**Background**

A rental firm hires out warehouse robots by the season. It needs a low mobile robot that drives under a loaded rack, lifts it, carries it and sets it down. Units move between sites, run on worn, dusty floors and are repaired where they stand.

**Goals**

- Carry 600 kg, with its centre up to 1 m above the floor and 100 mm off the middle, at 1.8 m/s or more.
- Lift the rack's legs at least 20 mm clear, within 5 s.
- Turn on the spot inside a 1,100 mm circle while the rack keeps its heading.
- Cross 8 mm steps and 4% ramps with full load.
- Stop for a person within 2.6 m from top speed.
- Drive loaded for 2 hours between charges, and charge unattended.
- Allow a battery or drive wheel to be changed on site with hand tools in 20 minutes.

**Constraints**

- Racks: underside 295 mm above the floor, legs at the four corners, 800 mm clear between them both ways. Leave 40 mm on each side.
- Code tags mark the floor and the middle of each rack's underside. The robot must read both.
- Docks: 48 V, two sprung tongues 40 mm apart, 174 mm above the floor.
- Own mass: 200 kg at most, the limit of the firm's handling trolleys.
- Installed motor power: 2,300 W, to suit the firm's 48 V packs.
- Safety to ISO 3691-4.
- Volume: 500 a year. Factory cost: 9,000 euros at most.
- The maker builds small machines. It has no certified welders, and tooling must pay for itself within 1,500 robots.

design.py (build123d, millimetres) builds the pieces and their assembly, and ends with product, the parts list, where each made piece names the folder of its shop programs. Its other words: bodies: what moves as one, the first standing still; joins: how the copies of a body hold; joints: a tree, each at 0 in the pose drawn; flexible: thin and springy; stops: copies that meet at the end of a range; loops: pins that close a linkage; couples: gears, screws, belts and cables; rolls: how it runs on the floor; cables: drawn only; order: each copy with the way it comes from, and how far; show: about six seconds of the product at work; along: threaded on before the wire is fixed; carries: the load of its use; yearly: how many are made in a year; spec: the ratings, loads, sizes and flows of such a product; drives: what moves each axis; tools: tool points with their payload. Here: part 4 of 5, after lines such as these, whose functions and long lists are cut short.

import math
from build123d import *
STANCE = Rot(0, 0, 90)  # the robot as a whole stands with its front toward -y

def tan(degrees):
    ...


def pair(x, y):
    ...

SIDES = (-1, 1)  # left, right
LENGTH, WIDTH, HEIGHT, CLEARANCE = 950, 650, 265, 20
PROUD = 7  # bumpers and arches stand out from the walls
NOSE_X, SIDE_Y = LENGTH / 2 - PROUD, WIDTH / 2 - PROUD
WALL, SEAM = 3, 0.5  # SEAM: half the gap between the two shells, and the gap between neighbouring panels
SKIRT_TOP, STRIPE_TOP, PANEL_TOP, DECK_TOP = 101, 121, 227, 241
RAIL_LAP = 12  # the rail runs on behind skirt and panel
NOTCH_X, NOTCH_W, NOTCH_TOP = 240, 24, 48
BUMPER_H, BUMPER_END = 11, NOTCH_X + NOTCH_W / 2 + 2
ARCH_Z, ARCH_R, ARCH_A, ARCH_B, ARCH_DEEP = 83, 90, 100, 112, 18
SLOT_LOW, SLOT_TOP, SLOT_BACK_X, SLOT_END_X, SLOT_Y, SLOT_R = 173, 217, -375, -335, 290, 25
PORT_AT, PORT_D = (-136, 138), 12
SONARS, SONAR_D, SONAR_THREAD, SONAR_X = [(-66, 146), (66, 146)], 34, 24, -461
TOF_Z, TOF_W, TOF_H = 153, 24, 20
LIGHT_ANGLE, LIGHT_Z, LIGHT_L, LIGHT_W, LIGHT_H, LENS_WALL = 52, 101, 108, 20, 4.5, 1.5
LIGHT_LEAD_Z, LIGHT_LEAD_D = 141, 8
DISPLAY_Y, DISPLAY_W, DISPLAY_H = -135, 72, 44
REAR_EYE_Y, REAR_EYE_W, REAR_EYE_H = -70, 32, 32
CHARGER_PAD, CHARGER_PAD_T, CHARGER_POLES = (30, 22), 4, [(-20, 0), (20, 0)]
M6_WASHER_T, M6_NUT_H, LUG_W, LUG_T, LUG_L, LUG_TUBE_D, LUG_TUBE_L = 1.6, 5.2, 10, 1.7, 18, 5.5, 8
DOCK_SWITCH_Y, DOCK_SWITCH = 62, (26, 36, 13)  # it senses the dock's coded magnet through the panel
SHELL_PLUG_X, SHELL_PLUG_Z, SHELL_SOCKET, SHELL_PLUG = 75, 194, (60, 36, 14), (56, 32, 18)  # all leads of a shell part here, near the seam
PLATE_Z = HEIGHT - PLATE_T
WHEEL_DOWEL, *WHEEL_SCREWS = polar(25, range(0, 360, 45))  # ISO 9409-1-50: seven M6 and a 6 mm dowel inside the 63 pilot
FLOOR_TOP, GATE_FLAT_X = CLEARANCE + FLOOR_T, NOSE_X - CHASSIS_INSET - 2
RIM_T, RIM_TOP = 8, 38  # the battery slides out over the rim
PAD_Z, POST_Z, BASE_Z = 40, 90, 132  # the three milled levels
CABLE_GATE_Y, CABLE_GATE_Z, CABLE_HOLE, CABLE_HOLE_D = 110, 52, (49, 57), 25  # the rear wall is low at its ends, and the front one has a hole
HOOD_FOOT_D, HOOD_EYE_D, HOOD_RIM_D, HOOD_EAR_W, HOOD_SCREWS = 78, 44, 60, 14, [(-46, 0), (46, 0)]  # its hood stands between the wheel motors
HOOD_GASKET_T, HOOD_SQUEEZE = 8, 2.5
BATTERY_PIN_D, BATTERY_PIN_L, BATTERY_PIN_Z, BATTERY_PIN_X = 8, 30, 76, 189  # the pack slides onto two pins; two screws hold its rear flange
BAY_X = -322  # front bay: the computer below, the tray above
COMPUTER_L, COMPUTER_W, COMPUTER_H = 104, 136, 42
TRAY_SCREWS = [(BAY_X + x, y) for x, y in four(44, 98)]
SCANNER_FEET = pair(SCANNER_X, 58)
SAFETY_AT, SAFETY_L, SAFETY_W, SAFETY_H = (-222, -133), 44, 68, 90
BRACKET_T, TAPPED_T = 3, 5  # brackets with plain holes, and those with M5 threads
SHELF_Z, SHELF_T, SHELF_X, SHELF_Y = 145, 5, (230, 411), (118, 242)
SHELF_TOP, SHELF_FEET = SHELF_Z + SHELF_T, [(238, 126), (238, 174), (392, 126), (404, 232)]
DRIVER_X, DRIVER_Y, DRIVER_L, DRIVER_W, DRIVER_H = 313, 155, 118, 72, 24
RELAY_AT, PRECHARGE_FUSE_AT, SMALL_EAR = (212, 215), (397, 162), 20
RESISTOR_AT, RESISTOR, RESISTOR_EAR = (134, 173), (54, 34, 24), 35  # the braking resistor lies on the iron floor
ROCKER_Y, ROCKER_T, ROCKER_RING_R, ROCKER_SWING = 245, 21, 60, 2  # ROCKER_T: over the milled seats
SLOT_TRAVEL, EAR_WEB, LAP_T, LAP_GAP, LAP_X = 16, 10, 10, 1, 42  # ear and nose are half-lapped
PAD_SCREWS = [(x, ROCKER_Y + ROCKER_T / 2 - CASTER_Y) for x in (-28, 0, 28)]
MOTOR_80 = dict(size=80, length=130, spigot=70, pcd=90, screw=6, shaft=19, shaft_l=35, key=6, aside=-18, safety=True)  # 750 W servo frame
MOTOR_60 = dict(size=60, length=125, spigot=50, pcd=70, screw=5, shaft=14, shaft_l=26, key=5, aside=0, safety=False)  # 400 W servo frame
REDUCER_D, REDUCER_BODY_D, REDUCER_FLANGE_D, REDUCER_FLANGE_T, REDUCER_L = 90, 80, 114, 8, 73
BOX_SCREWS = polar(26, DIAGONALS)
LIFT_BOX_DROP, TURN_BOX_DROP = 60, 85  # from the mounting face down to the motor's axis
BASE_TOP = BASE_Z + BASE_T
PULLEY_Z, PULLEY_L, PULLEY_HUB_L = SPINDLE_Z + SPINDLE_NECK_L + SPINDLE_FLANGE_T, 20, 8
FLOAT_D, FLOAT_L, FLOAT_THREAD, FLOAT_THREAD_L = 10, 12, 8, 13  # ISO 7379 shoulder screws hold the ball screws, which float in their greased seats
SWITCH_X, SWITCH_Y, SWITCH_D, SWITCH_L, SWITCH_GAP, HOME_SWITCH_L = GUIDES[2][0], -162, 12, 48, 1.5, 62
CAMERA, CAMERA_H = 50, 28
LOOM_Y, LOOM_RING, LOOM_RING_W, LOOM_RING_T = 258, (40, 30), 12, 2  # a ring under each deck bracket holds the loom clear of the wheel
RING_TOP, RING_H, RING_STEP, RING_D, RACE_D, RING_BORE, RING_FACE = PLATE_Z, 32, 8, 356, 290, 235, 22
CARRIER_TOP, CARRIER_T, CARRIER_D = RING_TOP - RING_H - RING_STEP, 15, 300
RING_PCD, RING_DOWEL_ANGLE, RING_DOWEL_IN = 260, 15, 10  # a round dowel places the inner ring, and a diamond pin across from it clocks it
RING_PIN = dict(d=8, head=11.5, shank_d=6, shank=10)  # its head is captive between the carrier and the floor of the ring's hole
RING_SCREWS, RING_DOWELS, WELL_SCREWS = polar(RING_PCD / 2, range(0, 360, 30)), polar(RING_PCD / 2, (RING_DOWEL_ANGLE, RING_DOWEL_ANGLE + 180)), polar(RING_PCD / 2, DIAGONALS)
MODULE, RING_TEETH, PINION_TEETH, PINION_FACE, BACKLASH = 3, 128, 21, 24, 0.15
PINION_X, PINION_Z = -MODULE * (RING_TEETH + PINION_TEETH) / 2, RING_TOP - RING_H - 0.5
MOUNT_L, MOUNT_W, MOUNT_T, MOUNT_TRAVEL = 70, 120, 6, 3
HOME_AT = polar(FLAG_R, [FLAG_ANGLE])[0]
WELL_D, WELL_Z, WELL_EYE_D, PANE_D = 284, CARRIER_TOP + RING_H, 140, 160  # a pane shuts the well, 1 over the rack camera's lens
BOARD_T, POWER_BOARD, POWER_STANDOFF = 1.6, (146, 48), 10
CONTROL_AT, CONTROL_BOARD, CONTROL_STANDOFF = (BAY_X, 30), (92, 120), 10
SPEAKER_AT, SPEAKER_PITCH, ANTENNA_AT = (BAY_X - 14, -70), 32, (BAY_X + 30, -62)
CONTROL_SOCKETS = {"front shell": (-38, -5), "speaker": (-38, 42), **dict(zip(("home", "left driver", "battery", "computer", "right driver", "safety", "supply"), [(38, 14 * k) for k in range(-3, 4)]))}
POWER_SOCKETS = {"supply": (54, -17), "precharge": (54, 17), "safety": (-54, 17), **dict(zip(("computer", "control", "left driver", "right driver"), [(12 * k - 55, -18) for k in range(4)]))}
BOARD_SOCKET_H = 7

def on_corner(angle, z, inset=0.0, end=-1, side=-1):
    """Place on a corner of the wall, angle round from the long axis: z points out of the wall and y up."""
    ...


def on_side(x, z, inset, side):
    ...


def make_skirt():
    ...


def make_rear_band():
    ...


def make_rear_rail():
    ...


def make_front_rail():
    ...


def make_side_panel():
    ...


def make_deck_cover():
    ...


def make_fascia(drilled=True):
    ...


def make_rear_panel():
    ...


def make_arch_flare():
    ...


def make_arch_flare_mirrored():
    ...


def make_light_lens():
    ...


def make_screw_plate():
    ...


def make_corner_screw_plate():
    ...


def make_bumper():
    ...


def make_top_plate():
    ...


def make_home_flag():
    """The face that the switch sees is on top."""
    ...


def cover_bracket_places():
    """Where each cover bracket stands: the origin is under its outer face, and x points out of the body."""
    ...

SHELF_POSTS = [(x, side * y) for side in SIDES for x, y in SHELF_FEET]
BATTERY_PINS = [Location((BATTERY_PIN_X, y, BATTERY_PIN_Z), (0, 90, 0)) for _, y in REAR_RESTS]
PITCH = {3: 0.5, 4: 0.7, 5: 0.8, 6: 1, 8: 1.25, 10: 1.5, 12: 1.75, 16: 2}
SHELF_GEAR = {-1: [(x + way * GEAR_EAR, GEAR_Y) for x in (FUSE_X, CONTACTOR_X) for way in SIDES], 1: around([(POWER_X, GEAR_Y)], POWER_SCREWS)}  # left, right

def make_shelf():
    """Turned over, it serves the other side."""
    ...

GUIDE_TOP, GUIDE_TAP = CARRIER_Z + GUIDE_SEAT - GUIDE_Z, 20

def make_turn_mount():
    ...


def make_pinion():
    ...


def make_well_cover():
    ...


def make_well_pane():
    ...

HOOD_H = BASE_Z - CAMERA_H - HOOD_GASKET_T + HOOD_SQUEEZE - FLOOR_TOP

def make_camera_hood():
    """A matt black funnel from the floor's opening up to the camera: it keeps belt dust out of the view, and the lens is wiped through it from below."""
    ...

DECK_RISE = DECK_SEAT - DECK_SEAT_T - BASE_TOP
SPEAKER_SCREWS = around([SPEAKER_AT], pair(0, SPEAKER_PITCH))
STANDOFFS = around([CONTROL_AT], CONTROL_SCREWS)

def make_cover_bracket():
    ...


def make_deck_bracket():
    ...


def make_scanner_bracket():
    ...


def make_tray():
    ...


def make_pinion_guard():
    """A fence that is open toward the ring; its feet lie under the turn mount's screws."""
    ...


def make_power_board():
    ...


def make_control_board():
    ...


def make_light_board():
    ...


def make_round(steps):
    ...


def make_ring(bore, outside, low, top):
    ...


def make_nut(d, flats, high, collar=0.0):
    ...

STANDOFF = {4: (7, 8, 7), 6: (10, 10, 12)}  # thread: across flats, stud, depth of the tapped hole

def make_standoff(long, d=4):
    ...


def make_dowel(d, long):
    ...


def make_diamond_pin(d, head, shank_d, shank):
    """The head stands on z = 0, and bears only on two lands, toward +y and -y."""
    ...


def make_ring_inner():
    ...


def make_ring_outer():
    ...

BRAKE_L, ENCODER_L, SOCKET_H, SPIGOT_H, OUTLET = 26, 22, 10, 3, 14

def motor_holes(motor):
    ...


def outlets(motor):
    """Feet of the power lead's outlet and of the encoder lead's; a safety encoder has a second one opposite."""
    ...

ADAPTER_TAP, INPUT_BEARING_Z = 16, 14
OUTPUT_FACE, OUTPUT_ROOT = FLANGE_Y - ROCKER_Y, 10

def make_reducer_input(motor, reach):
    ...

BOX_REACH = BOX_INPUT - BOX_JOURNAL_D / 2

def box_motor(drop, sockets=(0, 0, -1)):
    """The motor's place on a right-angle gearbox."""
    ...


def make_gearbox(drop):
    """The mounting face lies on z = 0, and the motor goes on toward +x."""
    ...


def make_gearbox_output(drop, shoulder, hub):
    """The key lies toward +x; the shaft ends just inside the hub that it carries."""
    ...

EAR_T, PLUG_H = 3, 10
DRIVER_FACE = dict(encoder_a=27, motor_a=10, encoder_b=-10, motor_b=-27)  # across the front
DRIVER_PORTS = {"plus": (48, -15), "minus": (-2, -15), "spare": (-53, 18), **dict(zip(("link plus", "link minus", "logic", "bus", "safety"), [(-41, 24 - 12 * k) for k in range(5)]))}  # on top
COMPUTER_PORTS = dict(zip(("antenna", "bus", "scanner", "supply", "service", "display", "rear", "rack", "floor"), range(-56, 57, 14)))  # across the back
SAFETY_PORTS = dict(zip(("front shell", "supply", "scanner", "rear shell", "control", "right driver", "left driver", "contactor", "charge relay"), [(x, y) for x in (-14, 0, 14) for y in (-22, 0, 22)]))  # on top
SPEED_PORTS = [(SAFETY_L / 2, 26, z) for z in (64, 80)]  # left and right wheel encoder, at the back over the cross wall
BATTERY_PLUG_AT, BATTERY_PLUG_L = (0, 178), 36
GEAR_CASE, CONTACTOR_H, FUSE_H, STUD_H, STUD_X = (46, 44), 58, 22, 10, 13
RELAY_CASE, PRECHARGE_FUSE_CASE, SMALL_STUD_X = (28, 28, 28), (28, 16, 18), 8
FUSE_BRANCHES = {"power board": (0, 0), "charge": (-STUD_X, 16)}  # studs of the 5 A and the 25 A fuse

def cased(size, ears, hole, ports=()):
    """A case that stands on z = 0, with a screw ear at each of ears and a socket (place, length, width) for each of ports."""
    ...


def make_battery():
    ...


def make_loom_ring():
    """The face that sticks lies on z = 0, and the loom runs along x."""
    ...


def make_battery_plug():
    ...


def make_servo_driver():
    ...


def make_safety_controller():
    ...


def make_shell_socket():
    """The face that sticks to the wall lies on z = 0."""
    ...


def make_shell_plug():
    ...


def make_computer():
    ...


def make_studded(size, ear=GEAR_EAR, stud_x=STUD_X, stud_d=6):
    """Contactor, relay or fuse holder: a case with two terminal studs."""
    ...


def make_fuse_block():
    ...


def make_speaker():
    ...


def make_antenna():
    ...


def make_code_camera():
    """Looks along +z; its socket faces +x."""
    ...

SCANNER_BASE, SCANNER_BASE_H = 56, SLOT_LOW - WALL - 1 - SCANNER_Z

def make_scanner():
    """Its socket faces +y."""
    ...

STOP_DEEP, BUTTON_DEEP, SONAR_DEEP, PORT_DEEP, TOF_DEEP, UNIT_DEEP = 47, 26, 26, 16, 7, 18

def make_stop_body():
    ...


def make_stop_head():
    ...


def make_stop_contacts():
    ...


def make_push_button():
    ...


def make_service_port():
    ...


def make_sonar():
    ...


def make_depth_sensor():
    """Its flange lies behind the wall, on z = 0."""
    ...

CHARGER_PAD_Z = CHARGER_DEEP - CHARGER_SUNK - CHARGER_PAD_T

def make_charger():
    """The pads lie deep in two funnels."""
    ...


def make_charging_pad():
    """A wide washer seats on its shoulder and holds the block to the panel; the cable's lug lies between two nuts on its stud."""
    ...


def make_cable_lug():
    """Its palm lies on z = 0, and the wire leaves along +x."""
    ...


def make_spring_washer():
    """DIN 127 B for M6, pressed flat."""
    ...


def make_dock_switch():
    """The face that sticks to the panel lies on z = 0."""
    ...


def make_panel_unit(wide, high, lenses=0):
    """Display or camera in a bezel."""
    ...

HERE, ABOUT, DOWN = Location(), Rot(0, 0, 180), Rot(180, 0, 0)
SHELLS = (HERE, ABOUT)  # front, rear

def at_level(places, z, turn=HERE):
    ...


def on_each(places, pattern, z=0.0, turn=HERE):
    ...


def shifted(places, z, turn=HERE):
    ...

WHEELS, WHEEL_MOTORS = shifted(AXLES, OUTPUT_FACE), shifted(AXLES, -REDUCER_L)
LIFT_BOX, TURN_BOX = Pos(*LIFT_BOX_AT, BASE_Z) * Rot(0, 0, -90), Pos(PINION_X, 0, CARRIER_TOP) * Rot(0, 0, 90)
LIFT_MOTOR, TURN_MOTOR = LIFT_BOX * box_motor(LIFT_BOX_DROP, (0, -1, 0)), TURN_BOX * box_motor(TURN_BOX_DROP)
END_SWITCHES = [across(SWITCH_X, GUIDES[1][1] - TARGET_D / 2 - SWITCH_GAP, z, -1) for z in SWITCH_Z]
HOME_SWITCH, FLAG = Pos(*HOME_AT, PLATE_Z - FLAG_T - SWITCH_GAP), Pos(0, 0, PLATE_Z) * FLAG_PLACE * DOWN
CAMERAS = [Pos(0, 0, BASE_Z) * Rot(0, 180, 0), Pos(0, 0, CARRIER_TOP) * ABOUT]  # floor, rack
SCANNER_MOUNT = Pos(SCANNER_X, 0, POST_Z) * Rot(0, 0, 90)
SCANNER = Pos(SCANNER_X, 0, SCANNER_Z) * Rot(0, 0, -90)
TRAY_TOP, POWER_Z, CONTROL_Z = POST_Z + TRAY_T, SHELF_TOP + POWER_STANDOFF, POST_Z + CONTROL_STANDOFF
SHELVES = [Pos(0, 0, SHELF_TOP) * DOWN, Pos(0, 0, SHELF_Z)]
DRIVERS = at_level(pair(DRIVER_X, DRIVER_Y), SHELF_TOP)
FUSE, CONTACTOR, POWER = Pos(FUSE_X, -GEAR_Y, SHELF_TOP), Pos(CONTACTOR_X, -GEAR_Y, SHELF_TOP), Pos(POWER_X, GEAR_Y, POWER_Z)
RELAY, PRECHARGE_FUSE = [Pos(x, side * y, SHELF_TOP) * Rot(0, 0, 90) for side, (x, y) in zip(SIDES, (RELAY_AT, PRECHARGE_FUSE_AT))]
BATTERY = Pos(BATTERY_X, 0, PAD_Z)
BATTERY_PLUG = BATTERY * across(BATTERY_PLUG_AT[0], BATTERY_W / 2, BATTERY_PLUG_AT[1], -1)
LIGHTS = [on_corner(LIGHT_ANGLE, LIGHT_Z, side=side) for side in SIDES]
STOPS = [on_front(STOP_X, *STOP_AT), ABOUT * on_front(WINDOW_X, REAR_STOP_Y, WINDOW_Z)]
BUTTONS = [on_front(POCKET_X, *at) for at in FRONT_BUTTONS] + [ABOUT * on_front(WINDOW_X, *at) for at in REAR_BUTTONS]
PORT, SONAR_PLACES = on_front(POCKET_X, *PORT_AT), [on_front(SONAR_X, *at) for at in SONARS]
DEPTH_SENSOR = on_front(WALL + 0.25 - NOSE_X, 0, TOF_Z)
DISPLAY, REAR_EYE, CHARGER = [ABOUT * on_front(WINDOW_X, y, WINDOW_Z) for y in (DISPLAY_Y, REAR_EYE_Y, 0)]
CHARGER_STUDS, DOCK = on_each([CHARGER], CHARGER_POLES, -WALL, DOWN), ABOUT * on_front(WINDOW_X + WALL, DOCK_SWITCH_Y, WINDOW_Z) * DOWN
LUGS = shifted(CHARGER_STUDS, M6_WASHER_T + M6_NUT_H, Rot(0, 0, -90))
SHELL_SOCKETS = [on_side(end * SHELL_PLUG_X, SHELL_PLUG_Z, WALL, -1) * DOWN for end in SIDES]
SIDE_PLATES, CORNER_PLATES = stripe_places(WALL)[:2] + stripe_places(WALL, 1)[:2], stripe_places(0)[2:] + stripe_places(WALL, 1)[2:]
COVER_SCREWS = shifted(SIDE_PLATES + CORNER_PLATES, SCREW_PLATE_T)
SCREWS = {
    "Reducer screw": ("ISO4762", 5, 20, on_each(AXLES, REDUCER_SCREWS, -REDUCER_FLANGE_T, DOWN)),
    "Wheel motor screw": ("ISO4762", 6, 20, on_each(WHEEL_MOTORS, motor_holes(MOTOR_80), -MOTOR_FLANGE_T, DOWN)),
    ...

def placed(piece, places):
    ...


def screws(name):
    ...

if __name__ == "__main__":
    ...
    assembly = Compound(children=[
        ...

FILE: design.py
        STANCE * Pos(*RING_DOWELS[0], CARRIER_TOP - RING_DOWEL_IN) * make_dowel(8, 2 * RING_DOWEL_IN),  # Ring dowel-1
        STANCE * Pos(*RING_DOWELS[1], CARRIER_TOP) * Rot(0, 0, RING_DOWEL_ANGLE) * make_diamond_pin(**RING_PIN),  # Ring diamond pin-1
        STANCE * Pos(0, 0, CARRIER_TOP) * make_ring_inner(),  # Slewing inner ring-1
        STANCE * Pos(0, 0, RING_TOP - RING_H) * make_ring_outer(),  # Slewing outer ring-1
        STANCE * Pos(PINION_X, 0, CARRIER_TOP) * make_turn_mount(),  # Turn mount-1
        STANCE * Pos(PINION_X, 0, CARRIER_TOP + MOUNT_T) * make_pinion_guard(),  # Pinion guard-1
        STANCE * TURN_BOX * make_gearbox(TURN_BOX_DROP),  # Turn gearbox-1
        STANCE * TURN_MOTOR * make_reducer_input(MOTOR_60, BOX_REACH),  # Turn gearbox input-1
        STANCE * Pos(PINION_X, 0, CARRIER_TOP) * ABOUT * make_gearbox_output(TURN_BOX_DROP, PINION_Z - CARRIER_TOP, PINION_FACE),  # Turn gearbox output-1
        STANCE * Pos(PINION_X, 0, PINION_Z) * ABOUT * make_pinion(),  # Pinion-1
        *placed(make_code_camera(), CAMERAS),  # Code camera
        STANCE * Pos(0, 0, WELL_Z) * make_well_cover(),  # Well cover-1
        STANCE * Pos(0, 0, WELL_Z - WALL) * make_well_pane(),  # Well pane-1
        STANCE * Pos(0, 0, FLOOR_TOP) * make_camera_hood(),  # Camera hood-1
        STANCE * Pos(0, 0, FLOOR_TOP + HOOD_H) * make_ring(HOOD_EYE_D, HOOD_RIM_D, 0, HOOD_GASKET_T),  # Hood gasket-1
        STANCE * Pos(0, 0, PLATE_Z) * make_top_plate(),  # Top plate-1
        STANCE * FLAG * make_home_flag(),  # Home flag-1
        *placed(make_dowel(BATTERY_PIN_D, BATTERY_PIN_L), BATTERY_PINS),  # Battery pin
        STANCE * BATTERY * make_battery(),  # Battery-1
        STANCE * BATTERY_PLUG * make_battery_plug(),  # Battery plug-1
        *placed(make_standoff(SHELF_Z - PAD_Z, 6), at_level(SHELF_POSTS, PAD_Z)),  # Shelf standoff
        *placed(make_shelf(), SHELVES),  # Shelf
        STANCE * FUSE * make_fuse_block(),  # Fuse block-1
        STANCE * CONTACTOR * make_studded((*GEAR_CASE, CONTACTOR_H)),  # Contactor-1
        STANCE * RELAY * make_studded(RELAY_CASE, SMALL_EAR, SMALL_STUD_X, 4),  # Charge relay-1
        STANCE * PRECHARGE_FUSE * make_studded(PRECHARGE_FUSE_CASE, SMALL_EAR, SMALL_STUD_X, 4),  # Precharge fuse-1
        *placed(make_servo_driver(), DRIVERS),  # Servo driver
        STANCE * Pos(*RESISTOR_AT, PAD_Z) * cased(RESISTOR, [(way * RESISTOR_EAR, 0) for way in SIDES], 5.5),  # Braking resistor-1
        *placed(make_standoff(POWER_STANDOFF), at_level(SHELF_GEAR[1], SHELF_TOP)),  # Hexagon standoff
        STANCE * POWER * make_power_board(),  # Power board-1
        STANCE * Pos(*SAFETY_AT, PAD_Z) * make_safety_controller(),  # Safety controller-1
        *placed(make_standoff(POST_Z - PAD_Z, 6), at_level(TRAY_SCREWS, PAD_Z)),  # Tray standoff
        STANCE * Pos(BAY_X, 0, PAD_Z) * make_computer(),  # Computer-1
        STANCE * Pos(BAY_X, 0, POST_Z) * make_tray(),  # Tray-1
        *placed(make_ring(3, 4.2, 0, CONTROL_STANDOFF), at_level(STANDOFFS, POST_Z)),  # Clinch standoff
        *placed(make_round([(4, -0.9), (5.4, -0.9), (5.4, 0), (7.9, 0), (7.9, 2), (4, 2)]), at_level(SPEAKER_SCREWS, POST_Z, DOWN)),  # Clinch nut
        STANCE * Pos(*CONTROL_AT, CONTROL_Z) * make_control_board(),  # Control board-1
        STANCE * Pos(*SPEAKER_AT, TRAY_TOP) * make_speaker(),  # Speaker-1
        STANCE * Pos(*ANTENNA_AT, TRAY_TOP) * make_antenna(),  # Antenna-1
        STANCE * SCANNER_MOUNT * make_scanner_bracket(),  # Scanner bracket-1
        *placed(make_ring(6.4, 12, 0, 1.6), at_level(SCANNER_FEET, POST_Z + BRACKET_T)),  # Scanner washer
        STANCE * SCANNER * make_scanner(),  # Laser scanner-1
        *placed(make_cover_bracket(), cover_bracket_places()),  # Cover bracket
        *placed(make_deck_bracket(), [Pos(0, 0, BASE_TOP) * Rot(0, 0, side * 90) for side in SIDES]),  # Deck bracket
        *placed(make_loom_ring(), at_level(pair(0, LOOM_Y), BASE_TOP + DECK_RISE - TAPPED_T)),  # Loom ring
        *placed(make_skirt(), SHELLS),  # Skirt
        *placed(make_bumper(), SHELLS),  # Bumper
        *placed(make_deck_cover(), SHELLS),  # Deck cover
        *placed(make_arch_flare(), [shell * on_side(0, ARCH_Z, 0, -1) for shell in SHELLS]),  # Arch flare
        *placed(make_arch_flare_mirrored(), [shell * on_side(0, ARCH_Z, 0, 1) for shell in SHELLS]),  # Arch flare mirrored
        *placed(make_side_panel(), [Plane.XZ.offset(y).location for y in (SIDE_Y - WALL, -SIDE_Y)]),  # Side panel
        STANCE * make_front_rail(),  # Front rail-1
        STANCE * make_fascia(),  # Fascia-1
        STANCE * ABOUT * make_rear_rail(),  # Rear rail-1
        STANCE * ABOUT * make_rear_band(),  # Rear band-1
        STANCE * ABOUT * make_rear_panel(),  # Rear panel-1
        *placed(make_light_lens(), LIGHTS),  # Light lens
        *placed(make_light_board(), LIGHTS),  # Light board
        *placed(make_stop_body(), STOPS),  # Stop button body
        *placed(make_stop_head(), STOPS),  # Stop button head
        *placed(make_ring(22, 29, -6, 0), shifted(STOPS, -WALL)),  # Stop button nut
        *placed(make_stop_contacts(), STOPS),  # Stop button contacts
        *placed(make_push_button(), BUTTONS),  # Push button
        *placed(make_nut(16, 18, 3), shifted(BUTTONS, -WALL, DOWN)),  # Push button nut
        STANCE * PORT * make_service_port(),  # Service port-1
        STANCE * PORT * Pos(0, 0, -WALL) * DOWN * make_nut(PORT_D, 15, 2.5),  # Service port nut-1
        *placed(make_sonar(), SONAR_PLACES),  # Ultrasonic sensor
        *placed(make_nut(SONAR_THREAD, 30, 4), shifted(SONAR_PLACES, -WALL, DOWN)),  # Ultrasonic sensor nut
        STANCE * DEPTH_SENSOR * make_depth_sensor(),  # Depth sensor-1
        STANCE * DISPLAY * make_panel_unit(DISPLAY_W, DISPLAY_H),  # Touch display-1
        STANCE * REAR_EYE * make_panel_unit(REAR_EYE_W, REAR_EYE_H, 1),  # Rear camera-1
        STANCE * CHARGER * make_charger(),  # Charging contacts-1
        *placed(make_charging_pad(), on_each([CHARGER], CHARGER_POLES, CHARGER_PAD_Z)),  # Charging pad
        *placed(make_ring(6.4, 18, 0, M6_WASHER_T), CHARGER_STUDS),  # Charging washer
        *placed(make_nut(6, 10, M6_NUT_H), shifted(CHARGER_STUDS, M6_WASHER_T) + shifted(LUGS, LUG_T + M6_WASHER_T)),  # Charging nut
        *placed(make_cable_lug(), LUGS),  # Charging lug
        *placed(make_spring_washer(), shifted(LUGS, LUG_T)),  # Charging spring washer
        STANCE * DOCK * make_dock_switch(),  # Dock switch-1
        *placed(make_shell_socket(), SHELL_SOCKETS),  # Shell socket
        *placed(make_shell_plug(), shifted(SHELL_SOCKETS, SHELL_SOCKET[2])),  # Shell plug
        *placed(make_screw_plate(), SIDE_PLATES),  # Screw plate
        *placed(make_corner_screw_plate(), CORNER_PLATES),  # Corner screw plate
        *screws("Reducer screw"),  # Reducer screw
        *screws("Wheel motor screw"),  # Wheel motor screw
        *screws("Wheel screw"),  # Wheel screw
        *screws("Pad screw"),  # Pad screw
        *screws("Caster screw"),  # Caster screw
        *screws("Base screw"),  # Base screw
        *screws("Housing screw"),  # Housing screw
        *screws("Ball nut screw"),  # Ball nut screw
        *screws("Guide bush screw"),  # Guide bush screw
        *screws("Carrier screw"),  # Carrier screw
        *screws("Stop washer screw"),  # Stop washer screw
        *screws("Lift gearbox screw"),  # Lift gearbox screw
        *screws("Small motor screw"),  # Small motor screw
        *screws("Shaft end screw"),  # Shaft end screw
        *screws("Idler bolt"),  # Idler bolt
        *screws("Jack block screw"),  # Jack block screw
        *screws("Belt cover screw"),  # Belt cover screw
        *screws("Switch bracket screw"),  # Switch bracket screw
        *screws("Floor camera screw"),  # Floor camera screw
        *screws("Hood screw"),  # Hood screw
        *screws("Rack camera screw"),  # Rack camera screw
        *screws("Ring screw"),  # Ring screw
        *screws("Turn gearbox screw"),  # Turn gearbox screw
        *screws("Turn mount screw"),  # Turn mount screw
        *screws("Well screw"),  # Well screw
        *screws("Plate screw"),  # Plate screw
        *screws("Flag screw"),  # Flag screw
        *screws("Deck bracket screw"),  # Deck bracket screw
        *screws("Cover bracket screw"),  # Cover bracket screw
        *screws("Cover screw"),  # Cover screw
        *screws("Deck screw"),  # Deck screw
        *screws("Scanner screw"),  # Scanner screw
        *screws("Scanner bracket screw"),  # Scanner bracket screw
        *screws("Battery screw"),  # Battery screw
        *screws("Tray screw"),  # Tray screw
        *screws("Shelf screw"),  # Shelf screw
        *screws("Unit screw"),  # Unit screw
        *screws("Driver screw"),  # Driver screw
        *screws("Switchgear screw"),  # Switchgear screw
        *screws("Speaker screw"),  # Speaker screw
        *screws("Power board screw"),  # Power board screw
        *screws("Control board screw"),  # Control board screw
    ])


# ======== Harness
def spot(place, x=0.0, y=0.0, z=0.0):
    return tuple((place * Pos(x, y, z)).position)


def standing(vector, digits=4):
    """A point or a direction of the layout, as the robot stands."""
    return [round(v, digits) for v in spot(STANCE, *vector)]


def cable(d, colour, *way):
    """A cable along a line of corners, each rounded to over three diameters; a body's name holds for the corners after it."""
    body, corners = "frame", []
    for item in way:
        if isinstance(item, str):
            body = item
        else:
            corners.append((body, Vector(item)))
    legs = [(b - a).normalized() for (_, a), (_, b) in zip(corners, corners[1:])]
    points = [(*corners[0], legs[0])]
    for (body, corner), into, out in zip(corners[1:], legs, legs[1:]):
        reach = 3.3 * d * tan(into.get_angle(out) / 2)
        points += [(body, corner - into * reach, into), (body, corner + out * reach, out)]
    points.append((*corners[-1], legs[-1]))
    return {"d": d, "finish": f"{colour} rubber", "through": [[body, standing(at, 2), standing(heading)] for body, at, heading in points if body != "loop"]}


def down_to(end, z):
    return (end[0], end[1], z), end


def driver_port(k, port, z, aside=0):
    x, y = DRIVER_PORTS[port]
    return down_to(spot(DRIVERS[k], x + aside, y, DRIVER_H + PLUG_H), z)


def driver_face(k, port, z):
    """From the level z, up or down the shaft before the shelf, into a motor's socket."""
    x, y, level = spot(DRIVERS[k], -DRIVER_L / 2 - PLUG_H, DRIVER_FACE[port], DRIVER_H / 2)
    return (SHAFT_X, y, z), (SHAFT_X, y, level), (x, y, level)


def control_socket(name, z):
    return down_to(spot(Pos(*CONTROL_AT, CONTROL_Z), *CONTROL_SOCKETS[name], BOARD_T + BOARD_SOCKET_H), z)


def power_socket(name, z, aside=0):
    x, y = POWER_SOCKETS[name]
    return down_to(spot(POWER, x + aside, y, BOARD_T + BOARD_SOCKET_H), z)


def safety_port(name, z):
    return down_to(spot(Pos(*SAFETY_AT, PAD_Z), *SAFETY_PORTS[name], SAFETY_H + PLUG_H), z)


def computer_port(name, x):
    y, z = COMPUTER_PORTS[name], PAD_Z + COMPUTER_H / 2 - 4
    return (x, y, z), (BAY_X + COMPUTER_L / 2 + PLUG_H, y, z)


def computer_drop(name, x, z):
    """From the level z, down beside the turn drive, and under it to the computer."""
    way = computer_port(name, x)
    return (x, DROP_Y, z), (x, DROP_Y, way[0][2]), *way


def stud(place, high, k, stud_x=STUD_X):
    return spot(place, k * stud_x, 0, high + STUD_H)


def battery_pole(x, out, up=0):
    return spot(BATTERY_PLUG, x, up, BATTERY_PLUG_L - 12), spot(BATTERY_PLUG, x, up, BATTERY_PLUG_L - 12 + out)


def wheel_lead(k, lead, y):
    """It leaves its outlet toward the wheel, as far as y."""
    start = spot(WHEEL_MOTORS[k] * outlets(MOTOR_80)[lead], SOCKET_H / 2 + 1, 0, OUTLET / 2)
    return start, (start[0], y, start[2])


def speed_port(k, x):
    """From x over the front cross wall, into the safety controller's encoder input."""
    end = spot(Pos(*SAFETY_AT, PAD_Z) * Pos(*SPEED_PORTS[k]), PLUG_H)
    return (x, *end[1:]), end


def small_lead(place, lead, out):
    return [spot(place * outlets(MOTOR_60)[lead], SOCKET_H + reach) for reach in (0, out)]


def behind(place, deep, out):
    return spot(place, z=-deep), spot(place, z=-deep - out)


def lane(side, k, start, end):
    """A place in the loom that runs along each side, above the rockers."""
    return [(x, side * (LOOM_Y - 13.5 + 9 * (k % 4)), 206 + 12 * (k // 4)) for x in (start, end)]


def shell_socket(end, deep, z, x):
    """From x along the wall into a shell's socket."""
    return [(at, deep + WALL - SIDE_Y, z) for at in (x, end * (SHELL_PLUG_X + SHELL_SOCKET[0] / 2))]


def shell_plug(end, deep, z, x):
    """Out of a shell's plug as far as x; this length hangs free, so that the shell can be drawn back before it is unplugged."""
    return [(at, deep + SHELL_SOCKET[2] + WALL - SIDE_Y, z) for at in (end * (SHELL_PLUG_X + SHELL_PLUG[0] / 2), x)]


def front_lead(k, colour, *way):
    """A lead of the front shell: up behind the scanner's slot, and round the left corner."""
    x, z = SLOT_BACK_X + 10, SHELL_PLUG_Z - 12.5 + 3.5 * k
    *first, (_, y, level) = way
    return cable(3, colour, *first, (x, y, level), (x, y, z), (x, 14 - SLOT_Y, z), (SLOT_END_X + 15, 14 - SLOT_Y, z), *shell_socket(-1, 5, z, -285))


def rear_lead(d, colour, start, level, deep, z):
    """A lead of the rear shell: up to its level over the window, and round the left corner."""
    x = start[-1][0]
    return cable(d, colour, *start, (x, start[-1][1], level), (x, -215, level), (x - 78, deep + WALL - SIDE_Y + 8, level), *shell_socket(1, deep, z, 280))

def bumper_lead(end, z):
    """In at the notch, and bonded along the skirt under the rail; it rises beyond the corner's cover bracket, so that it moves away from it with the shell."""
    y, low, level, inset, over = -SIDE_Y - PROUD / 2, CLEARANCE + BUMPER_H / 2, RIM_TOP + 3, WALL + 1.4, STRIPE_TOP + RAIL_LAP + 5
    corner = [(a, level, inset) for a in (88, 80, 72)] + [(BUMPER_RISE_ANGLE, level, inset + WALL), (BUMPER_RISE_ANGLE, over, inset + WALL), (86, over, inset + WALL)]
    return ((end * BUMPER_END, y, low), (end * (NOTCH_X - 2), y, low), (end * (NOTCH_X - 2), inset - SIDE_Y, level),
            *[spot(on_corner(*place, end)) for place in corner], *shell_socket(end, 7, z, end * NOTCH_X))


SHAFT_X, DROP_Y, GATE_Z, CROSSING_X, BUMPER_RISE_ANGLE = 216, -76, CABLE_GATE_Z + 10, 202, 63
RISER_X = -261  # the turntable's encoder cable stays ahead of its motor, which rises with the lift, as far as the loom
POWER_CABLES = [
    cable(8, "red", *battery_pole(-11, 20), *down_to(stud(FUSE, FUSE_H, -1), 218)),
    cable(8, "red", *down_to(stud(FUSE, FUSE_H, 1), 217)[::-1], spot(CONTACTOR, -STUD_X - 3, 0, CONTACTOR_H + 9)),
    cable(8, "red", spot(CONTACTOR, STUD_X, 3, CONTACTOR_H + 9), *driver_port(0, "plus", 217)),
    cable(8, "black", battery_pole(11, 0)[0], *driver_port(0, "minus", 218, -2)),
    *[cable(7, colour, *driver_port(0, port, z)[::-1], *[(CROSSING_X, y + DRIVER_PORTS[port][1], z) for _, y in pair(0, DRIVER_Y)], *driver_port(1, port, z)) for colour, port, z in (("red", "link plus", 216), ("black", "link minus", 208))],
    cable(5, "red", *shell_plug(1, 5, 183, RELAY_AT[0]), spot(RELAY, -SMALL_STUD_X - 4, 0, RELAY_CASE[2] + 4)),
    cable(5, "red", spot(RELAY, SMALL_STUD_X, -4, RELAY_CASE[2] + 4), spot(FUSE * Pos(*FUSE_BRANCHES["charge"]), -2, 0, FUSE_H + 6)),
    cable(5, "black", *shell_plug(1, 12, 183, 150), (230, -283, 196), (318, -262, 196), *driver_port(0, "minus", 202, 5)),
    cable(3, "red", *down_to(stud(FUSE, FUSE_H, 0), 195)[::-1], (270, -199, 195), (CROSSING_X, -199, 192), (CROSSING_X, 208, 192), (350, 208, 202), *power_socket("supply", 200, -2)),
    cable(3, "black", *driver_port(1, "minus", 196)[::-1], *power_socket("supply", 194, 2)),
    cable(7, "red", *driver_port(1, "plus", 208)[::-1], *down_to(stud(PRECHARGE_FUSE, PRECHARGE_FUSE_CASE[2], 1, SMALL_STUD_X), 208)),
    cable(3, "red", *down_to(stud(PRECHARGE_FUSE, PRECHARGE_FUSE_CASE[2], -1, SMALL_STUD_X), 189)[::-1], (383, 170, 189), (383, 212, 189), *power_socket("precharge", 189)),
    cable(4, "grey", *power_socket("left driver", 184)[::-1], (280, 191, 197), (CROSSING_X, 191, 195), (CROSSING_X, -155, 199), *driver_port(0, "logic", 199)),
    cable(4, "grey", *power_socket("right driver", 204)[::-1], *driver_port(1, "logic", 199)),
    cable(4, "grey", spot(Pos(*RESISTOR_AT, PAD_Z), RESISTOR[0] / 2, 0, 18), (224, RESISTOR_AT[1], PAD_Z + 18), (224, RESISTOR_AT[1], 199), *driver_port(1, "spare", 199)),
    cable(5, "grey", *power_socket("computer", 190)[::-1], *lane(1, 2, 232, -300), (-300, DROP_Y, 180), *computer_drop("supply", -231, 170)),
    cable(4, "grey", *power_socket("control", 218)[::-1], *lane(1, 5, 250, -284), *control_socket("supply", 218)),
    cable(5, "grey", *power_socket("safety", 206)[::-1], *lane(1, 3, 250, -312), (-312, -177, 190), *safety_port("supply", 180)),
]
MOTOR_CABLES = [
    cable(8, "orange", "left rocker", *wheel_lead(0, 0, -145), "frame", (100, -145, GATE_Z), *driver_face(0, "motor_a", GATE_Z)),
    cable(6, "green", "left rocker", *wheel_lead(0, 1, -128), "frame", *driver_face(0, "encoder_a", GATE_Z)),
    cable(7, "orange", *small_lead(LIFT_MOTOR, 0, 34), (106, -172, 90), (140, -182, GATE_Z), *driver_face(0, "motor_b", GATE_Z)),
    cable(6, "green", *small_lead(LIFT_MOTOR, 1, 31), (106, -158, 76), (142, -165, GATE_Z), *driver_face(0, "encoder_b", GATE_Z)),
    cable(8, "orange", "right rocker", *wheel_lead(1, 0, 128), "frame", (110, 128, GATE_Z), *driver_face(1, "motor_b", GATE_Z)),
    cable(6, "green", "right rocker", *wheel_lead(1, 1, 145), "frame", (110, 145, GATE_Z), *driver_face(1, "encoder_b", GATE_Z)),
    cable(7, "orange", "carrier", small_lead(TURN_MOTOR, 0, 0)[0], "loop", (PINION_X, 140, 40), (-200, 185, 40), "frame", (-200, 185, 94), (-200, 185, 218), *lane(1, 4, -185, 180), (190, 200, 208), *driver_face(1, "motor_a", 217)),
    cable(6, "green", "carrier", small_lead(TURN_MOTOR, 1, 0)[0], "loop", (PINION_X, 164, 40), (RISER_X, 124, 40), "frame", (RISER_X, 124, 94), (RISER_X, 124, 206), *lane(1, 0, RISER_X, 170), *driver_face(1, "encoder_a", 204)),
    cable(5, "yellow", "left rocker", *wheel_lead(0, 2, -107), "frame", (-100, -107, GATE_Z), *speed_port(0, -150)),
    cable(5, "yellow", "right rocker", *wheel_lead(1, 2, 90), "frame", (-158, 90, 120), *speed_port(1, -158)),
]
SIGNAL_CABLES = [
    cable(4, "yellow", *safety_port("left driver", 170)[::-1], (-190, -232, 190), *lane(-1, 1, -170, 214), (214, -179, 206), *driver_port(0, "safety", 204)),
    cable(4, "yellow", *safety_port("right driver", 170)[::-1], (-260, -115, 174), (-322, -120, 201), *lane(1, 7, -322, 262), (238, 131, 235), *driver_port(1, "safety", 226)),
    cable(4, "yellow", *safety_port("contactor", 176)[::-1], (-186, -196, 196), *lane(-1, 0, -160, 176), (214, -256, 190), (356, -262, 188), spot(CONTACTOR, 0, -22, 36)),
    cable(4, "yellow", *safety_port("charge relay", 228)[::-1], (-208, -262, 228), *lane(-1, 6, -150, 120), (172, -262, 228), (172, -RELAY_AT[1], 228), (172, -RELAY_AT[1], 168), spot(RELAY, 0, RELAY_CASE[1] / 2, 18)),
    cable(5, "yellow", spot(SCANNER, 3, SCANNER_BASE / 2 + SOCKET_H, 16), (-350, -3, 141), (-310, -133, 150), *safety_port("scanner", 160)),
    cable(5, "yellow", *shell_plug(-1, 9, 184, -230), *safety_port("front shell", 184)),
    cable(5, "yellow", *shell_plug(1, 5, 191, 200), *lane(-1, 3, 176, -222), (-222, -190, 200), *safety_port("rear shell", 200)),
    cable(4, "grey", *safety_port("control", 155)[::-1], (-270, -155, 152), (-270, 20, 152), *control_socket("safety", 152)),
    cable(4, "grey", *control_socket("left driver", 218)[::-1], *lane(-1, 4, -284, 200), (206, -167, 224), *driver_port(0, "bus", 224)),
    cable(4, "grey", *control_socket("right driver", 196)[::-1], (-292, 90, 200), *lane(1, 1, -292, 226), (230, 143, 200), *driver_port(1, "bus", 199)),
    cable(4, "grey", *control_socket("battery", 226)[::-1], (-292, -30, 226), *lane(-1, 5, -292, 300), (300, -200, 226), *battery_pole(0, 24, 3)[::-1]),
    cable(4, "grey", *control_socket("computer", 134)[::-1], (-272, 0, 134), (-272, DROP_Y, 134), *computer_drop("bus", -244, 134)),
    cable(6, "grey", *shell_plug(-1, 9, 203, -280), (-340, -240, 190), (-348, -160, 170), *control_socket("front shell", 160)),
    cable(2, "grey", *shell_plug(1, 12, 191, 180), (240, -280, 206), (304, -256, 206), (310, -200, 208), *battery_pole(0, 24, -3)[::-1]),
    cable(4, "blue", *shell_plug(-1, 9, 193, -244), (-244, -190, 193), (-214, -116, 176), *computer_drop("service", -214, 172)),
    cable(5, "blue", *shell_plug(1, 5, 205, 222), *lane(-1, 2, 222, -200), (-200, -130, 184), *computer_drop("display", -207, 176)),
    cable(4, "blue", *shell_plug(1, 5, 198, 210), *lane(-1, 7, 210, -194), (-194, -130, 190), *computer_drop("rear", -200, 186)),
    cable(5, "blue", spot(SCANNER, -3, SCANNER_BASE / 2 + SOCKET_H, 16), (-336, 3, 141), (-290, DROP_Y, 146), *computer_drop("scanner", -238, 146)),
    cable(5, "blue", spot(CAMERAS[0], CAMERA / 2 + SOCKET_H, 0, CAMERA_H / 2), (-56, 0, 118), (-62, 70, 80), *computer_port("floor", -140)),
    cable(5, "blue", "carrier", spot(CAMERAS[1], CAMERA / 2 + SOCKET_H, 0, CAMERA_H / 2), (-85, 0, 227), (-85, 4, 190), "loop", (-85, 6, 40), (-130, 30, 40), "frame", *computer_port("rack", -160)),
    cable(2.5, "black", spot(Pos(*ANTENNA_AT, TRAY_TOP), 9, 0, 20), *computer_drop("antenna", -250, 112)),
    cable(4, "black", "carrier", spot(HOME_SWITCH, z=-HOME_SWITCH_L), "loop", (*HOME_AT, 112), (-254, -96, 112), "frame", (-254, -96, 158), (-284, -60, 158), *control_socket("home", 158)),
    cable(4, "black", *behind(END_SWITCHES[0], SWITCH_L, 14), (120, -119, 44), (160, -119, 58), (222, -119, 58), (222, -119, 198), *driver_port(0, "spare", 198, 2)),
    cable(4, "black", *behind(END_SWITCHES[1], SWITCH_L, 14), (108, -118, 109), (108, -119, 66), (214, -119, 66), (214, -127, 192), *driver_port(0, "spare", 200, -2)),
    cable(2.5, "grey", spot(Pos(*SPEAKER_AT, TRAY_TOP), -25, 0, 18), (-373, -70, 110), (-373, -50, 124), (-373, 50, 124), *control_socket("speaker", 124)),
]
SHELL_CABLES = [
    *[cable(2.5, "yellow", *bumper_lead(end, 178)) for end in SIDES],
    cable(3, "grey", *behind(LIGHTS[0] * Pos(0, LIGHT_LEAD_Z - LIGHT_Z), 0, 20), (-316, -290, 150), *shell_socket(-1, 10, 182, -270)),
    front_lead(1, "blue", *behind(PORT, PORT_DEEP, 1)),
    front_lead(2, "yellow", *behind(BUTTONS[0], BUTTON_DEEP, 1)),
    front_lead(3, "grey", *behind(BUTTONS[1], BUTTON_DEEP, 8), (0, -104, 124)),
    front_lead(4, "grey", *behind(SONAR_PLACES[0], SONAR_DEEP, 1)),
    front_lead(5, "grey", spot(DEPTH_SENSOR, TOF_W / 2 + 4, 0, -TOF_DEEP / 2), (-461, -40, TOF_Z), (0, -40, TOF_Z)),
    front_lead(6, "grey", *behind(SONAR_PLACES[1], SONAR_DEEP, 1)),
    front_lead(7, "yellow", *behind(STOPS[0], STOP_DEEP, 1)),
    front_lead(8, "grey", *behind(LIGHTS[1] * Pos(0, LIGHT_LEAD_Z - LIGHT_Z), 0, 12), (-378, 262, 160), (0, 225, 160)),
    rear_lead(5, "blue", [spot(DISPLAY, 0, DISPLAY_H / 2, -8)], 219, 5, 208),
    rear_lead(4, "blue", [spot(REAR_EYE, 0, REAR_EYE_H / 2, -14)], 222, 11, 208),
    rear_lead(5, "black", [spot(LUGS[1], LUG_L, 0, LUG_TUBE_D / 2)], 215, 11, 200),
    rear_lead(5, "red", [spot(LUGS[0], LUG_L, 0, LUG_TUBE_D / 2)], 209, 5, 200),
    rear_lead(3, "yellow", [spot(DOCK, 0, -DOCK_SWITCH[1] / 2, 2)], 202, 5, 187),
    rear_lead(2.5, "grey", [spot(BUTTONS[2], 0, 7, -20)], 205, 5, 193),
    rear_lead(2.5, "yellow", [spot(BUTTONS[3], -7, 0, -24), spot(BUTTONS[3], -19, 0, -24)], 203, 11, 179),
    rear_lead(3, "yellow", [spot(STOPS[1], 5, 19, -31)], 210, 11, 182),
]


# ======== Product
def copies(name, first, last=None):
    """Copies 1 to first, or first to last."""
    return [f"{name}-{k}" for k in (range(first, last + 1) if last else range(1, first + 1))]


def share(name, k, count):
    """The k-th set of count copies."""
    return copies(name, (k - 1) * count + 1, k * count)


def one(k, *names):
    return [f"{name}-{k}" for name in names]


def all_screws(name):
    return copies(name, len(SCREWS[name][3]))


def made(material, finish, *names):
    return {name: {"folder": name.lower().replace(" ", "_"), "material": material, "finish": finish} for name in names}


def bought(what, material, parts):
    """parts: name to finish, grams and threads."""
    return {name: {"bought": what, "material": material, "finish": finish, "grams": grams, **({"threads": sum(threads, [])} if threads else {})} for name, (finish, grams, *threads) in parts.items()}


def threads(d, start, end, places=((0, 0),), male=False, pitch=None, on=HERE):
    return [{"male": male, "d": d, "pitch": pitch or PITCH[d], "from": list(spot(on, x, y, start)), "to": list(spot(on, x, y, end))} for x, y in places]


def motor_parts(name, *grams):
    return {f"{name} {part}": (finish, g) for part, finish, g in zip(MOTOR_PARTS, ("black paint", "bright steel", "aluminium", "#b3261e plastic"), grams)}


def gearbox_parts(name, drop, end, grams):
    return {name: ("aluminium", grams, threads(5, 0, -14, BOX_SCREWS), threads(5, 0, ADAPTER_TAP, motor_holes(MOTOR_60), on=box_motor(drop))),
            f"{name} input": ("bright steel", 110), f"{name} output": ("bright steel", 300, threads(6, end - 0.5, end - 14.5))}


def standoff(name, metal, d, long, grams):
    _, stud, deep = STANDOFF[d]
    return bought(f"{metal} hexagon spacer M{d} x {long} with stud", metal, {name: (metal, grams, threads(d, 0, -stud, male=True), threads(d, long, long - deep))})


def diamond_pin(name, sizes, grams):
    return bought("hardened diamond locating pin, head {d} f7 x {head}, shank {shank_d} m6 x {shank}".format(**sizes), "tool steel", {name: ("ground steel", grams)})


def put(pieces, way=None, travel=0):
    return {"put": pieces, **({"from": standing(way), "travel": travel} if way else {})}


def group(name, steps, way, travel):
    return [{"group": name, "steps": steps}, put(["@" + name], way, travel)]


UP, BELOW, FRONT, BACK, LEFT, RIGHT = (0, 0, 1), (0, 0, -1), (-1, 0, 0), (1, 0, 0), (0, -1, 0), (0, 1, 0)
MOTOR_PARTS = ("stator", "rotor", "brake", "encoder")
HANDS = ("left", "right")
ROCKERS = [("Rocker-1", "Rear rocker-1"), ("Rocker mirrored-1", "Rear rocker mirrored-1")]
CASTER_NAMES = [f"{end} {hand} caster" for end in ("front", "rear") for hand in HANDS]
YELLOW, BLACK = "#f5ea10 plastic", "#2a2a2c plastic"


def motor(name, k):
    return one(k, *[f"{name} {part}" for part in MOTOR_PARTS])


def caster_steps(k):
    return [
        put(one(k, "Caster pad"), BELOW, 90),
        put(share("Pad screw", k, len(PAD_SCREWS)), BELOW, 40),
        put(one(k, "Caster top", "Caster fork", "Caster wheel"), BELOW, 40),
        put(share("Caster screw", k, 4), BELOW, 140)]


def bush_steps(pivot, out, inward):
    return [put(one(2 * pivot - 1, "Pivot bush"), inward, 20), put(one(2 * pivot, "Pivot bush"), out, 20)]


def rocker_steps(k, out, inward):
    front, rear = ROCKERS[k - 1]
    return [
        *group(f"{HANDS[k - 1]} drive", [
            put([front]),
            *bush_steps(2 * k - 1, out, inward),
            put(one(k, "Wheel reducer", "Wheel reducer input", "Wheel reducer flange"), inward, 50),
            put(share("Reducer screw", k, 8), inward, 100),
            put(motor("Wheel motor", k), inward, 50),
            put(share("Wheel motor screw", k, 4), inward, 150),
            *caster_steps(k),
            *group(f"{HANDS[k - 1]} rear rocker", [
                put([rear]),
                *bush_steps(2 * k, out, inward),
                put(one(k, "Follower stud", "Follower roller"), out, 40),
                put(one(k, "Follower washer"), inward, 20),
                put(one(k, "Follower nut"), inward, 20),
                *caster_steps(k + 2)], inward, 40)], UP, 160),
        put(share("Pivot pin", k, 2), out, 140),
        put(one(k, "Limit cushion"), out, 90),
        put(one(k, "Shoulder screw"), out, 110)]


def wheel_steps(k, out, inward):
    """A wheel also comes off through its arch, with the shells on."""
    return [
        *group(f"{HANDS[k - 1]} wheel", [put(one(k, "Wheel hub")), {"put": one(k, "Tyre"), "in_place": "poured"}, put(one(k, "Wheel dowel"), inward, 20)], out, 70),
        put(share("Wheel screw", k, len(WHEEL_SCREWS)), out, 70),
        *group(f"{HANDS[k - 1]} cap", [put(one(k, "Hub cap")), put(one(k, "Cap O-ring"), out, 10)], out, 30)]


def nut_unit_steps(k):
    return [
        *group(f"nut unit {k}", [
            put(one(k, "Nut housing")),
            put(one(k, "Taper bearing cup", "Taper bearing cone"), UP, 45),
            put(one(k, "Spindle seal"), UP, 20),
            put(one(k, "Nut spindle"), UP, 75),
            put(one(k, "Bearing spacer", "Wave spring washer"), BELOW, 35),
            put(one(k, "Ball bearing outer ring", "Ball bearing inner ring"), BELOW, 30),
            put(one(k, "Spindle lock nut"), BELOW, 20)], UP, 90),
        put(share("Housing screw", k, 4), UP, 40),
        put(one(k, "Nut pulley"), UP, 30),
        put(one(k, "Ball nut", "Ball screw"), UP, 140),
        put(share("Ball nut screw", k, 6), UP, 60)]


def gearmotor_steps(name, k, way):
    return [put(one(1, name, f"{name} input", f"{name} output")), put(motor("Small motor", k), way, 40), put(share("Small motor screw", k, 4), way, 150)]


def shaft_end_steps(k):
    return [put(one(k, "Shaft end washer"), UP, 30), put(one(k, "Shaft end screw"), UP, 40)]


def panel_steps(pieces, nuts, out, inward):
    return [put(pieces, out, 90), put(nuts, inward, 40)]


def shell_steps(k, out, inward):
    """What both shells have, bonded in a jig."""
    sides = [(0, -out[0], 0), (0, out[0], 0)][::-1]
    return [
        put(one(k, "Skirt"), BELOW, 40),
        put(one(k, "Deck cover"), UP, 40),
        put(one(k, "Arch flare"), sides[0], 40),
        put(one(k, "Arch flare mirrored"), sides[1], 40),
        put(one(k, "Bumper"), BELOW, 30),
        *panel_steps(one(k, "Stop button body", "Stop button head"), one(k, "Stop button nut"), out, inward),
        put(one(k, "Stop button contacts"), inward, 30),
        *panel_steps(share("Push button", k, 2), share("Push button nut", k, 2), out, inward),
        put(one(k, "Shell socket", "Shell plug"), RIGHT, 40),  # the plug belongs to the frame's harness and goes in last
        *[put(one(n, name), facing(places[n - 1]), 20) for name, places in (("Screw plate", SIDE_PLATES), ("Corner screw plate", CORNER_PLATES)) for n in (2 * k - 1, 2 * k)]]


def facing(place):
    return tuple(Plane(place).z_dir)


CARRIER_STEPS = [
    put(["Carrier-1"]),
    put(one(1, "Ring dowel", "Ring diamond pin"), UP, 30),
    put(["Code camera-2"], UP, 30),
    put(all_screws("Rack camera screw"), BELOW, 40),
    put(["Home switch-1"], UP, 70),
    put(["Switch nut-5"], UP, 50),
    put(["Switch nut-6"], BELOW, 20),
    put(["Slewing inner ring-1", "Slewing outer ring-1"], UP, 60),
    put(all_screws("Ring screw"), UP, 60),
    *group("turn drive", [*gearmotor_steps("Turn gearbox", 2, RIGHT), put(["Turn mount-1"], UP, 50), put(all_screws("Turn gearbox screw"), UP, 60), put(["Pinion-1"], UP, 40), *shaft_end_steps(2)], FRONT, 90),
    put(["Pinion guard-1"], UP, 50),
    put(all_screws("Turn mount screw"), UP, 60),
    *group("well", [put(["Well cover-1"]), put(["Well pane-1"], BELOW, 20)], UP, 30),
    put(all_screws("Well screw"), UP, 30),
]
LIFT_STEPS = [
    put(["Lift base-1"]),
    *[step for k in range(1, 5) for step in nut_unit_steps(k)],
    put(copies("Guide bush", 4), UP, 100),
    put(all_screws("Guide bush screw"), UP, 80),
    *group("lift drive", gearmotor_steps("Lift gearbox", 1, LEFT), BELOW, 120),
    put(all_screws("Lift gearbox screw"), UP, 90),
    put(["Drive pulley-1"], UP, 60),
    *shaft_end_steps(1),
    put(["Idler post-1"], UP, 70),
    *group("jack", [put(["Jack block-1"]), put(["Jack screw-1"], BACK, 40), put(["Jack nut-1"], BACK, 20)], UP, 70),
    put(all_screws("Jack block screw"), BELOW, 120),
    put(["Idler sleeve-1", "Idler roller-1"], UP, 50),
    put(["Idler cap washer-1"], UP, 30),
    put(["Idler nut-1"], BELOW, 100),
    put(["Idler bolt-1"], UP, 100),
    {"put": ["Lift belt-1"], "in_place": "threaded"},  # the endless belt is laid over the pulleys with the idler slack
    *group("end switches", [put(["Switch bracket-1"]), put(copies("End switch", 2), LEFT, 40), put(copies("Switch nut", 2), LEFT, 40), put(copies("Switch nut", 3, 4), RIGHT, 55)], BELOW, 110),
    put(all_screws("Switch bracket screw"), BELOW, 120),
    put(["Code camera-1"], BELOW, 110),
    put(all_screws("Floor camera screw"), UP, 90),
    put(copies("Belt cover standoff", 4), UP, 70),
    put(["Belt cover-1"], UP, 70),
    put(all_screws("Belt cover screw"), UP, 40),
    put(copies("Guide post", 4), UP, 170),
    put([*copies("Stop washer", 3), "Switch target-1"], BELOW, 30),
    put(all_screws("Stop washer screw"), BELOW, 40),
    put(copies("Deck bracket", 2), UP, 70),
    put(all_screws("Deck bracket screw"), UP, 120),
    put(copies("Loom ring", 2), BELOW, 20),
    *group("carrier", CARRIER_STEPS, UP, 170),
    put(all_screws("Carrier screw") + copies("Floating screw", 4), UP, 80),
]
ORDER = [
    put(["Chassis-1"]),
    put(["Camera hood-1"], UP, 120),
    put([*all_screws("Hood screw"), "Hood gasket-1"], UP, 120),
    put(copies("Battery pin", 2), BACK, 40),
    put(["Braking resistor-1", "Safety controller-1", "Computer-1"], UP, 120),
    put(all_screws("Unit screw"), UP, 120),
    *[step for k, side in enumerate(SIDES, 1) for step in rocker_steps(k, (0, side, 0), (0, -side, 0))],
    *group("lift", LIFT_STEPS, UP, 150),
    put(all_screws("Base screw"), UP, 150),
    put(copies("Tray standoff", 4) + copies("Shelf standoff", 8), UP, 230),
    *group("tray", [
        put(["Tray-1"]),
        put(copies("Clinch standoff", 4), BELOW, 20),
        put(copies("Clinch nut", 2), BELOW, 20),
        put(["Control board-1", "Speaker-1", "Antenna-1"], UP, 30),
        put(all_screws("Control board screw") + all_screws("Speaker screw"), UP, 60)], UP, 180),
    put(all_screws("Tray screw"), UP, 190),
    *group("scanner", [put(["Scanner bracket-1"]), put(["Laser scanner-1"], UP, 20), put(all_screws("Scanner screw"), BELOW, 50)], UP, 180),
    put(copies("Scanner washer", 2), UP, 170),
    put(all_screws("Scanner bracket screw"), UP, 190),
    put(copies("Shelf", 2), UP, 120),
    put(all_screws("Shelf screw"), UP, 130),
    put([*copies("Servo driver", 2), "Fuse block-1", "Contactor-1", "Charge relay-1", "Precharge fuse-1", *copies("Hexagon standoff", 4)], UP, 120),
    put(["Power board-1"], UP, 100),
    put(all_screws("Driver screw") + all_screws("Switchgear screw") + all_screws("Power board screw"), UP, 120),
    put(copies("Cover bracket", 8), UP, 180),
    put(all_screws("Cover bracket screw"), UP, 190),
    *[step for k, side in enumerate(SIDES, 1) for step in wheel_steps(k, (0, side, 0), (0, -side, 0))],
    {"group": "front shell", "steps": [
        put(["Front rail-1"]),
        put(["Fascia-1"], FRONT, 220),
        *[put(one(k, "Side panel"), (0, side, 0), 20) for k, side in enumerate(SIDES, 1)],
        *shell_steps(1, FRONT, BACK),
        *panel_steps(["Service port-1", *copies("Ultrasonic sensor", 2)], ["Service port nut-1", *copies("Ultrasonic sensor nut", 2)], FRONT, BACK),
        put(["Depth sensor-1"], BACK, 30),
        *[put(one(k, name), facing(place), 30) for k, place in enumerate(LIGHTS, 1) for name in ("Light board", "Light lens")]]},
    {"put": ["@front shell"], "path": [standing((0, 0, 45)), standing((-480, 0, 0))]},  # in from the front, then down over the scanner
    *group("plate", [put(["Top plate-1"]), put(["Home flag-1"], BELOW, 20), put(all_screws("Flag screw"), BELOW, 30)], UP, 40),
    put(all_screws("Plate screw"), UP, 40),
    put(["Battery-1", "Battery plug-1"], BACK, 280),  # the pack slides in and out under the lowered plate
    put(all_screws("Battery screw"), UP, 20),
    *group("rear shell", [  # it slides off under the plate, and bares battery, fuses, drivers and power board
        put(["Rear rail-1"]),
        put(["Rear band-1"], UP, 40),
        put(["Rear panel-1"], FRONT, 40),
        *shell_steps(2, BACK, FRONT),
        put(["Touch display-1", "Rear camera-1", "Charging contacts-1"], BACK, 80),
        *panel_steps(copies("Charging pad", 2), copies("Charging washer", 2), BACK, FRONT),
        *[put(copies(name, 2), FRONT, 40) for name in ("Charging nut", "Charging lug", "Charging spring washer")],
        put([*copies("Charging nut", 3, 4), "Dock switch-1"], FRONT, 40)], BACK, 480),
    *[put(one(k, "Cover screw"), facing(place), 40) for k, place in enumerate(COVER_SCREWS, 1)],
    put(all_screws("Deck screw"), UP, 30),
]


def hinge(name, on, at, axis, **more):
    return {"name": name, "type": "hinge", "on": on, "moves": name, "at": standing(at), "axis": standing(axis), **more}


def geared(follows, drive, ratio, *between):
    return {"follows": follows, "drive": drive, "ratio": ratio, "between": list(between), "unit": True}


def rocker_body(name, pivot, caster):
    return [name, *share("Pivot bush", pivot, 2), *one(caster, "Caster pad", "Caster top"), *share("Pad screw", caster, len(PAD_SCREWS)), *share("Caster screw", caster, 4)]


ACROSS = LEFT  # a positive turn of a wheel drives forward
ROCKER_MID_Y, FOLLOWER_MID_Y = ROCKER_Y + ROCKER_T / 2, ROCKER_Y + ROCKER_T - LAP_T / 2

product = {
    "name": "Under-ride warehouse robot, 600 kg",
    "yearly": 500,
    "pieces": {
        **made("cast iron", "dark grey paint", "Chassis"),
        **made("structural steel S355", "zinc steel", "Rocker", "Rocker mirrored", "Rear rocker", "Rear rocker mirrored", "Lift base", "Carrier"),
        **made("mild steel S235", "zinc steel", "Caster pad", "Turn mount", "Cover bracket", "Deck bracket", "Jack block", "Switch target", "Home flag"),
        **made("steel DC01", "zinc steel", "Switch bracket", "Scanner bracket", "Pinion guard"),
        **made("alloy steel 42CrMo4", "blackened steel", "Pivot pin"),  # from quenched and tempered bar
        **made("steel C45", "blackened steel", "Nut spindle", "Bearing spacer", "Idler post"),
        **made("steel C45", "bright steel", "Guide post", "Pinion"),
        **made("aluminium 6061-T6", "aluminium", "Wheel hub", "Hub cap", "Nut housing"),
        **made("aluminium 6061-T6", "#2a2a2c paint", "Top plate"),
        **made("aluminium 5052-H32", "aluminium", "Tray", "Shelf"),
        **made("TPU", "#3a3a3c rubber", "Tyre"),  # polyurethane of 92 Shore A, on the blasted and primed rim
        **made("TPU", "#c8561e plastic", "Limit cushion"),
        **made("ABS", YELLOW, "Skirt", "Side panel", "Rear band"),
        **made("ABS", BLACK, "Front rail", "Rear rail", "Fascia", "Rear panel", "Deck cover", "Arch flare", "Arch flare mirrored", "Well cover", "Belt cover", "Camera hood", "Screw plate", "Corner screw plate"),
        **made("PC", "white plastic", "Light lens"),
        **made("acrylic", "clear", "Well pane"),
        **made("FR4", "green plastic", "Power board", "Control board", "Light board"),
        **bought("servo motor 48 V 750 W, 80 frame, 2.39 N m, 3000 rpm, with 24 V spring brake, multi-turn absolute safety encoder (PL d, second sin/cos output) and flying leads", "steel", motor_parts("Wheel motor", 1900, 800, 560, 140)),
        **bought("servo motor 48 V 400 W, 60 frame, 1.27 N m, 3000 rpm, with 24 V spring brake, multi-turn absolute encoder and flying leads", "steel", motor_parts("Small motor", 1000, 360, 340, 100)),
        **bought("planetary reducer 12:1, size 90, sealed flange output on taper roller bearings, 5 kN radial", "steel", {
            "Wheel reducer": ("grey steel", 3100, threads(6, 0, ADAPTER_TAP, motor_holes(MOTOR_80), on=Pos(0, 0, -REDUCER_L))),
            "Wheel reducer input": ("bright steel", 320),
            "Wheel reducer flange": ("bright steel", 470, threads(6, OUTPUT_FACE, OUTPUT_FACE - 15, WHEEL_SCREWS))}),
        **bought("right-angle bevel gearbox 10:1, size 60, keyed shaft 14", "steel", gearbox_parts("Lift gearbox", LIFT_BOX_DROP, PULLEY_Z + PULLEY_L - BASE_Z, 1300)),
        **bought("right-angle planetary gearbox 30:1, size 60, keyed shaft 14", "steel", gearbox_parts("Turn gearbox", TURN_BOX_DROP, PINION_Z + PINION_FACE - CARRIER_TOP, 1700)),
        **bought("ball screw and nut 20 x 5, 128 long, end with flats and M8, 15.2 kN", "bearing steel", {"Ball screw": ("bright steel", 290, threads(FLOAT_THREAD, 0, -GUIDE_TAP)), "Ball nut": ("grey steel", 338)}),
        **bought("taper roller bearing 32006, 30 x 55 x 17", "bearing steel", {"Taper bearing cup": ("ground steel", 56), "Taper bearing cone": ("ground steel", 114)}),
        **bought("sealed ball bearing 6006-2RS, 30 x 55 x 13", "bearing steel", {"Ball bearing outer ring": ("ground steel", 75), "Ball bearing inner ring": ("ground steel", 42)}),
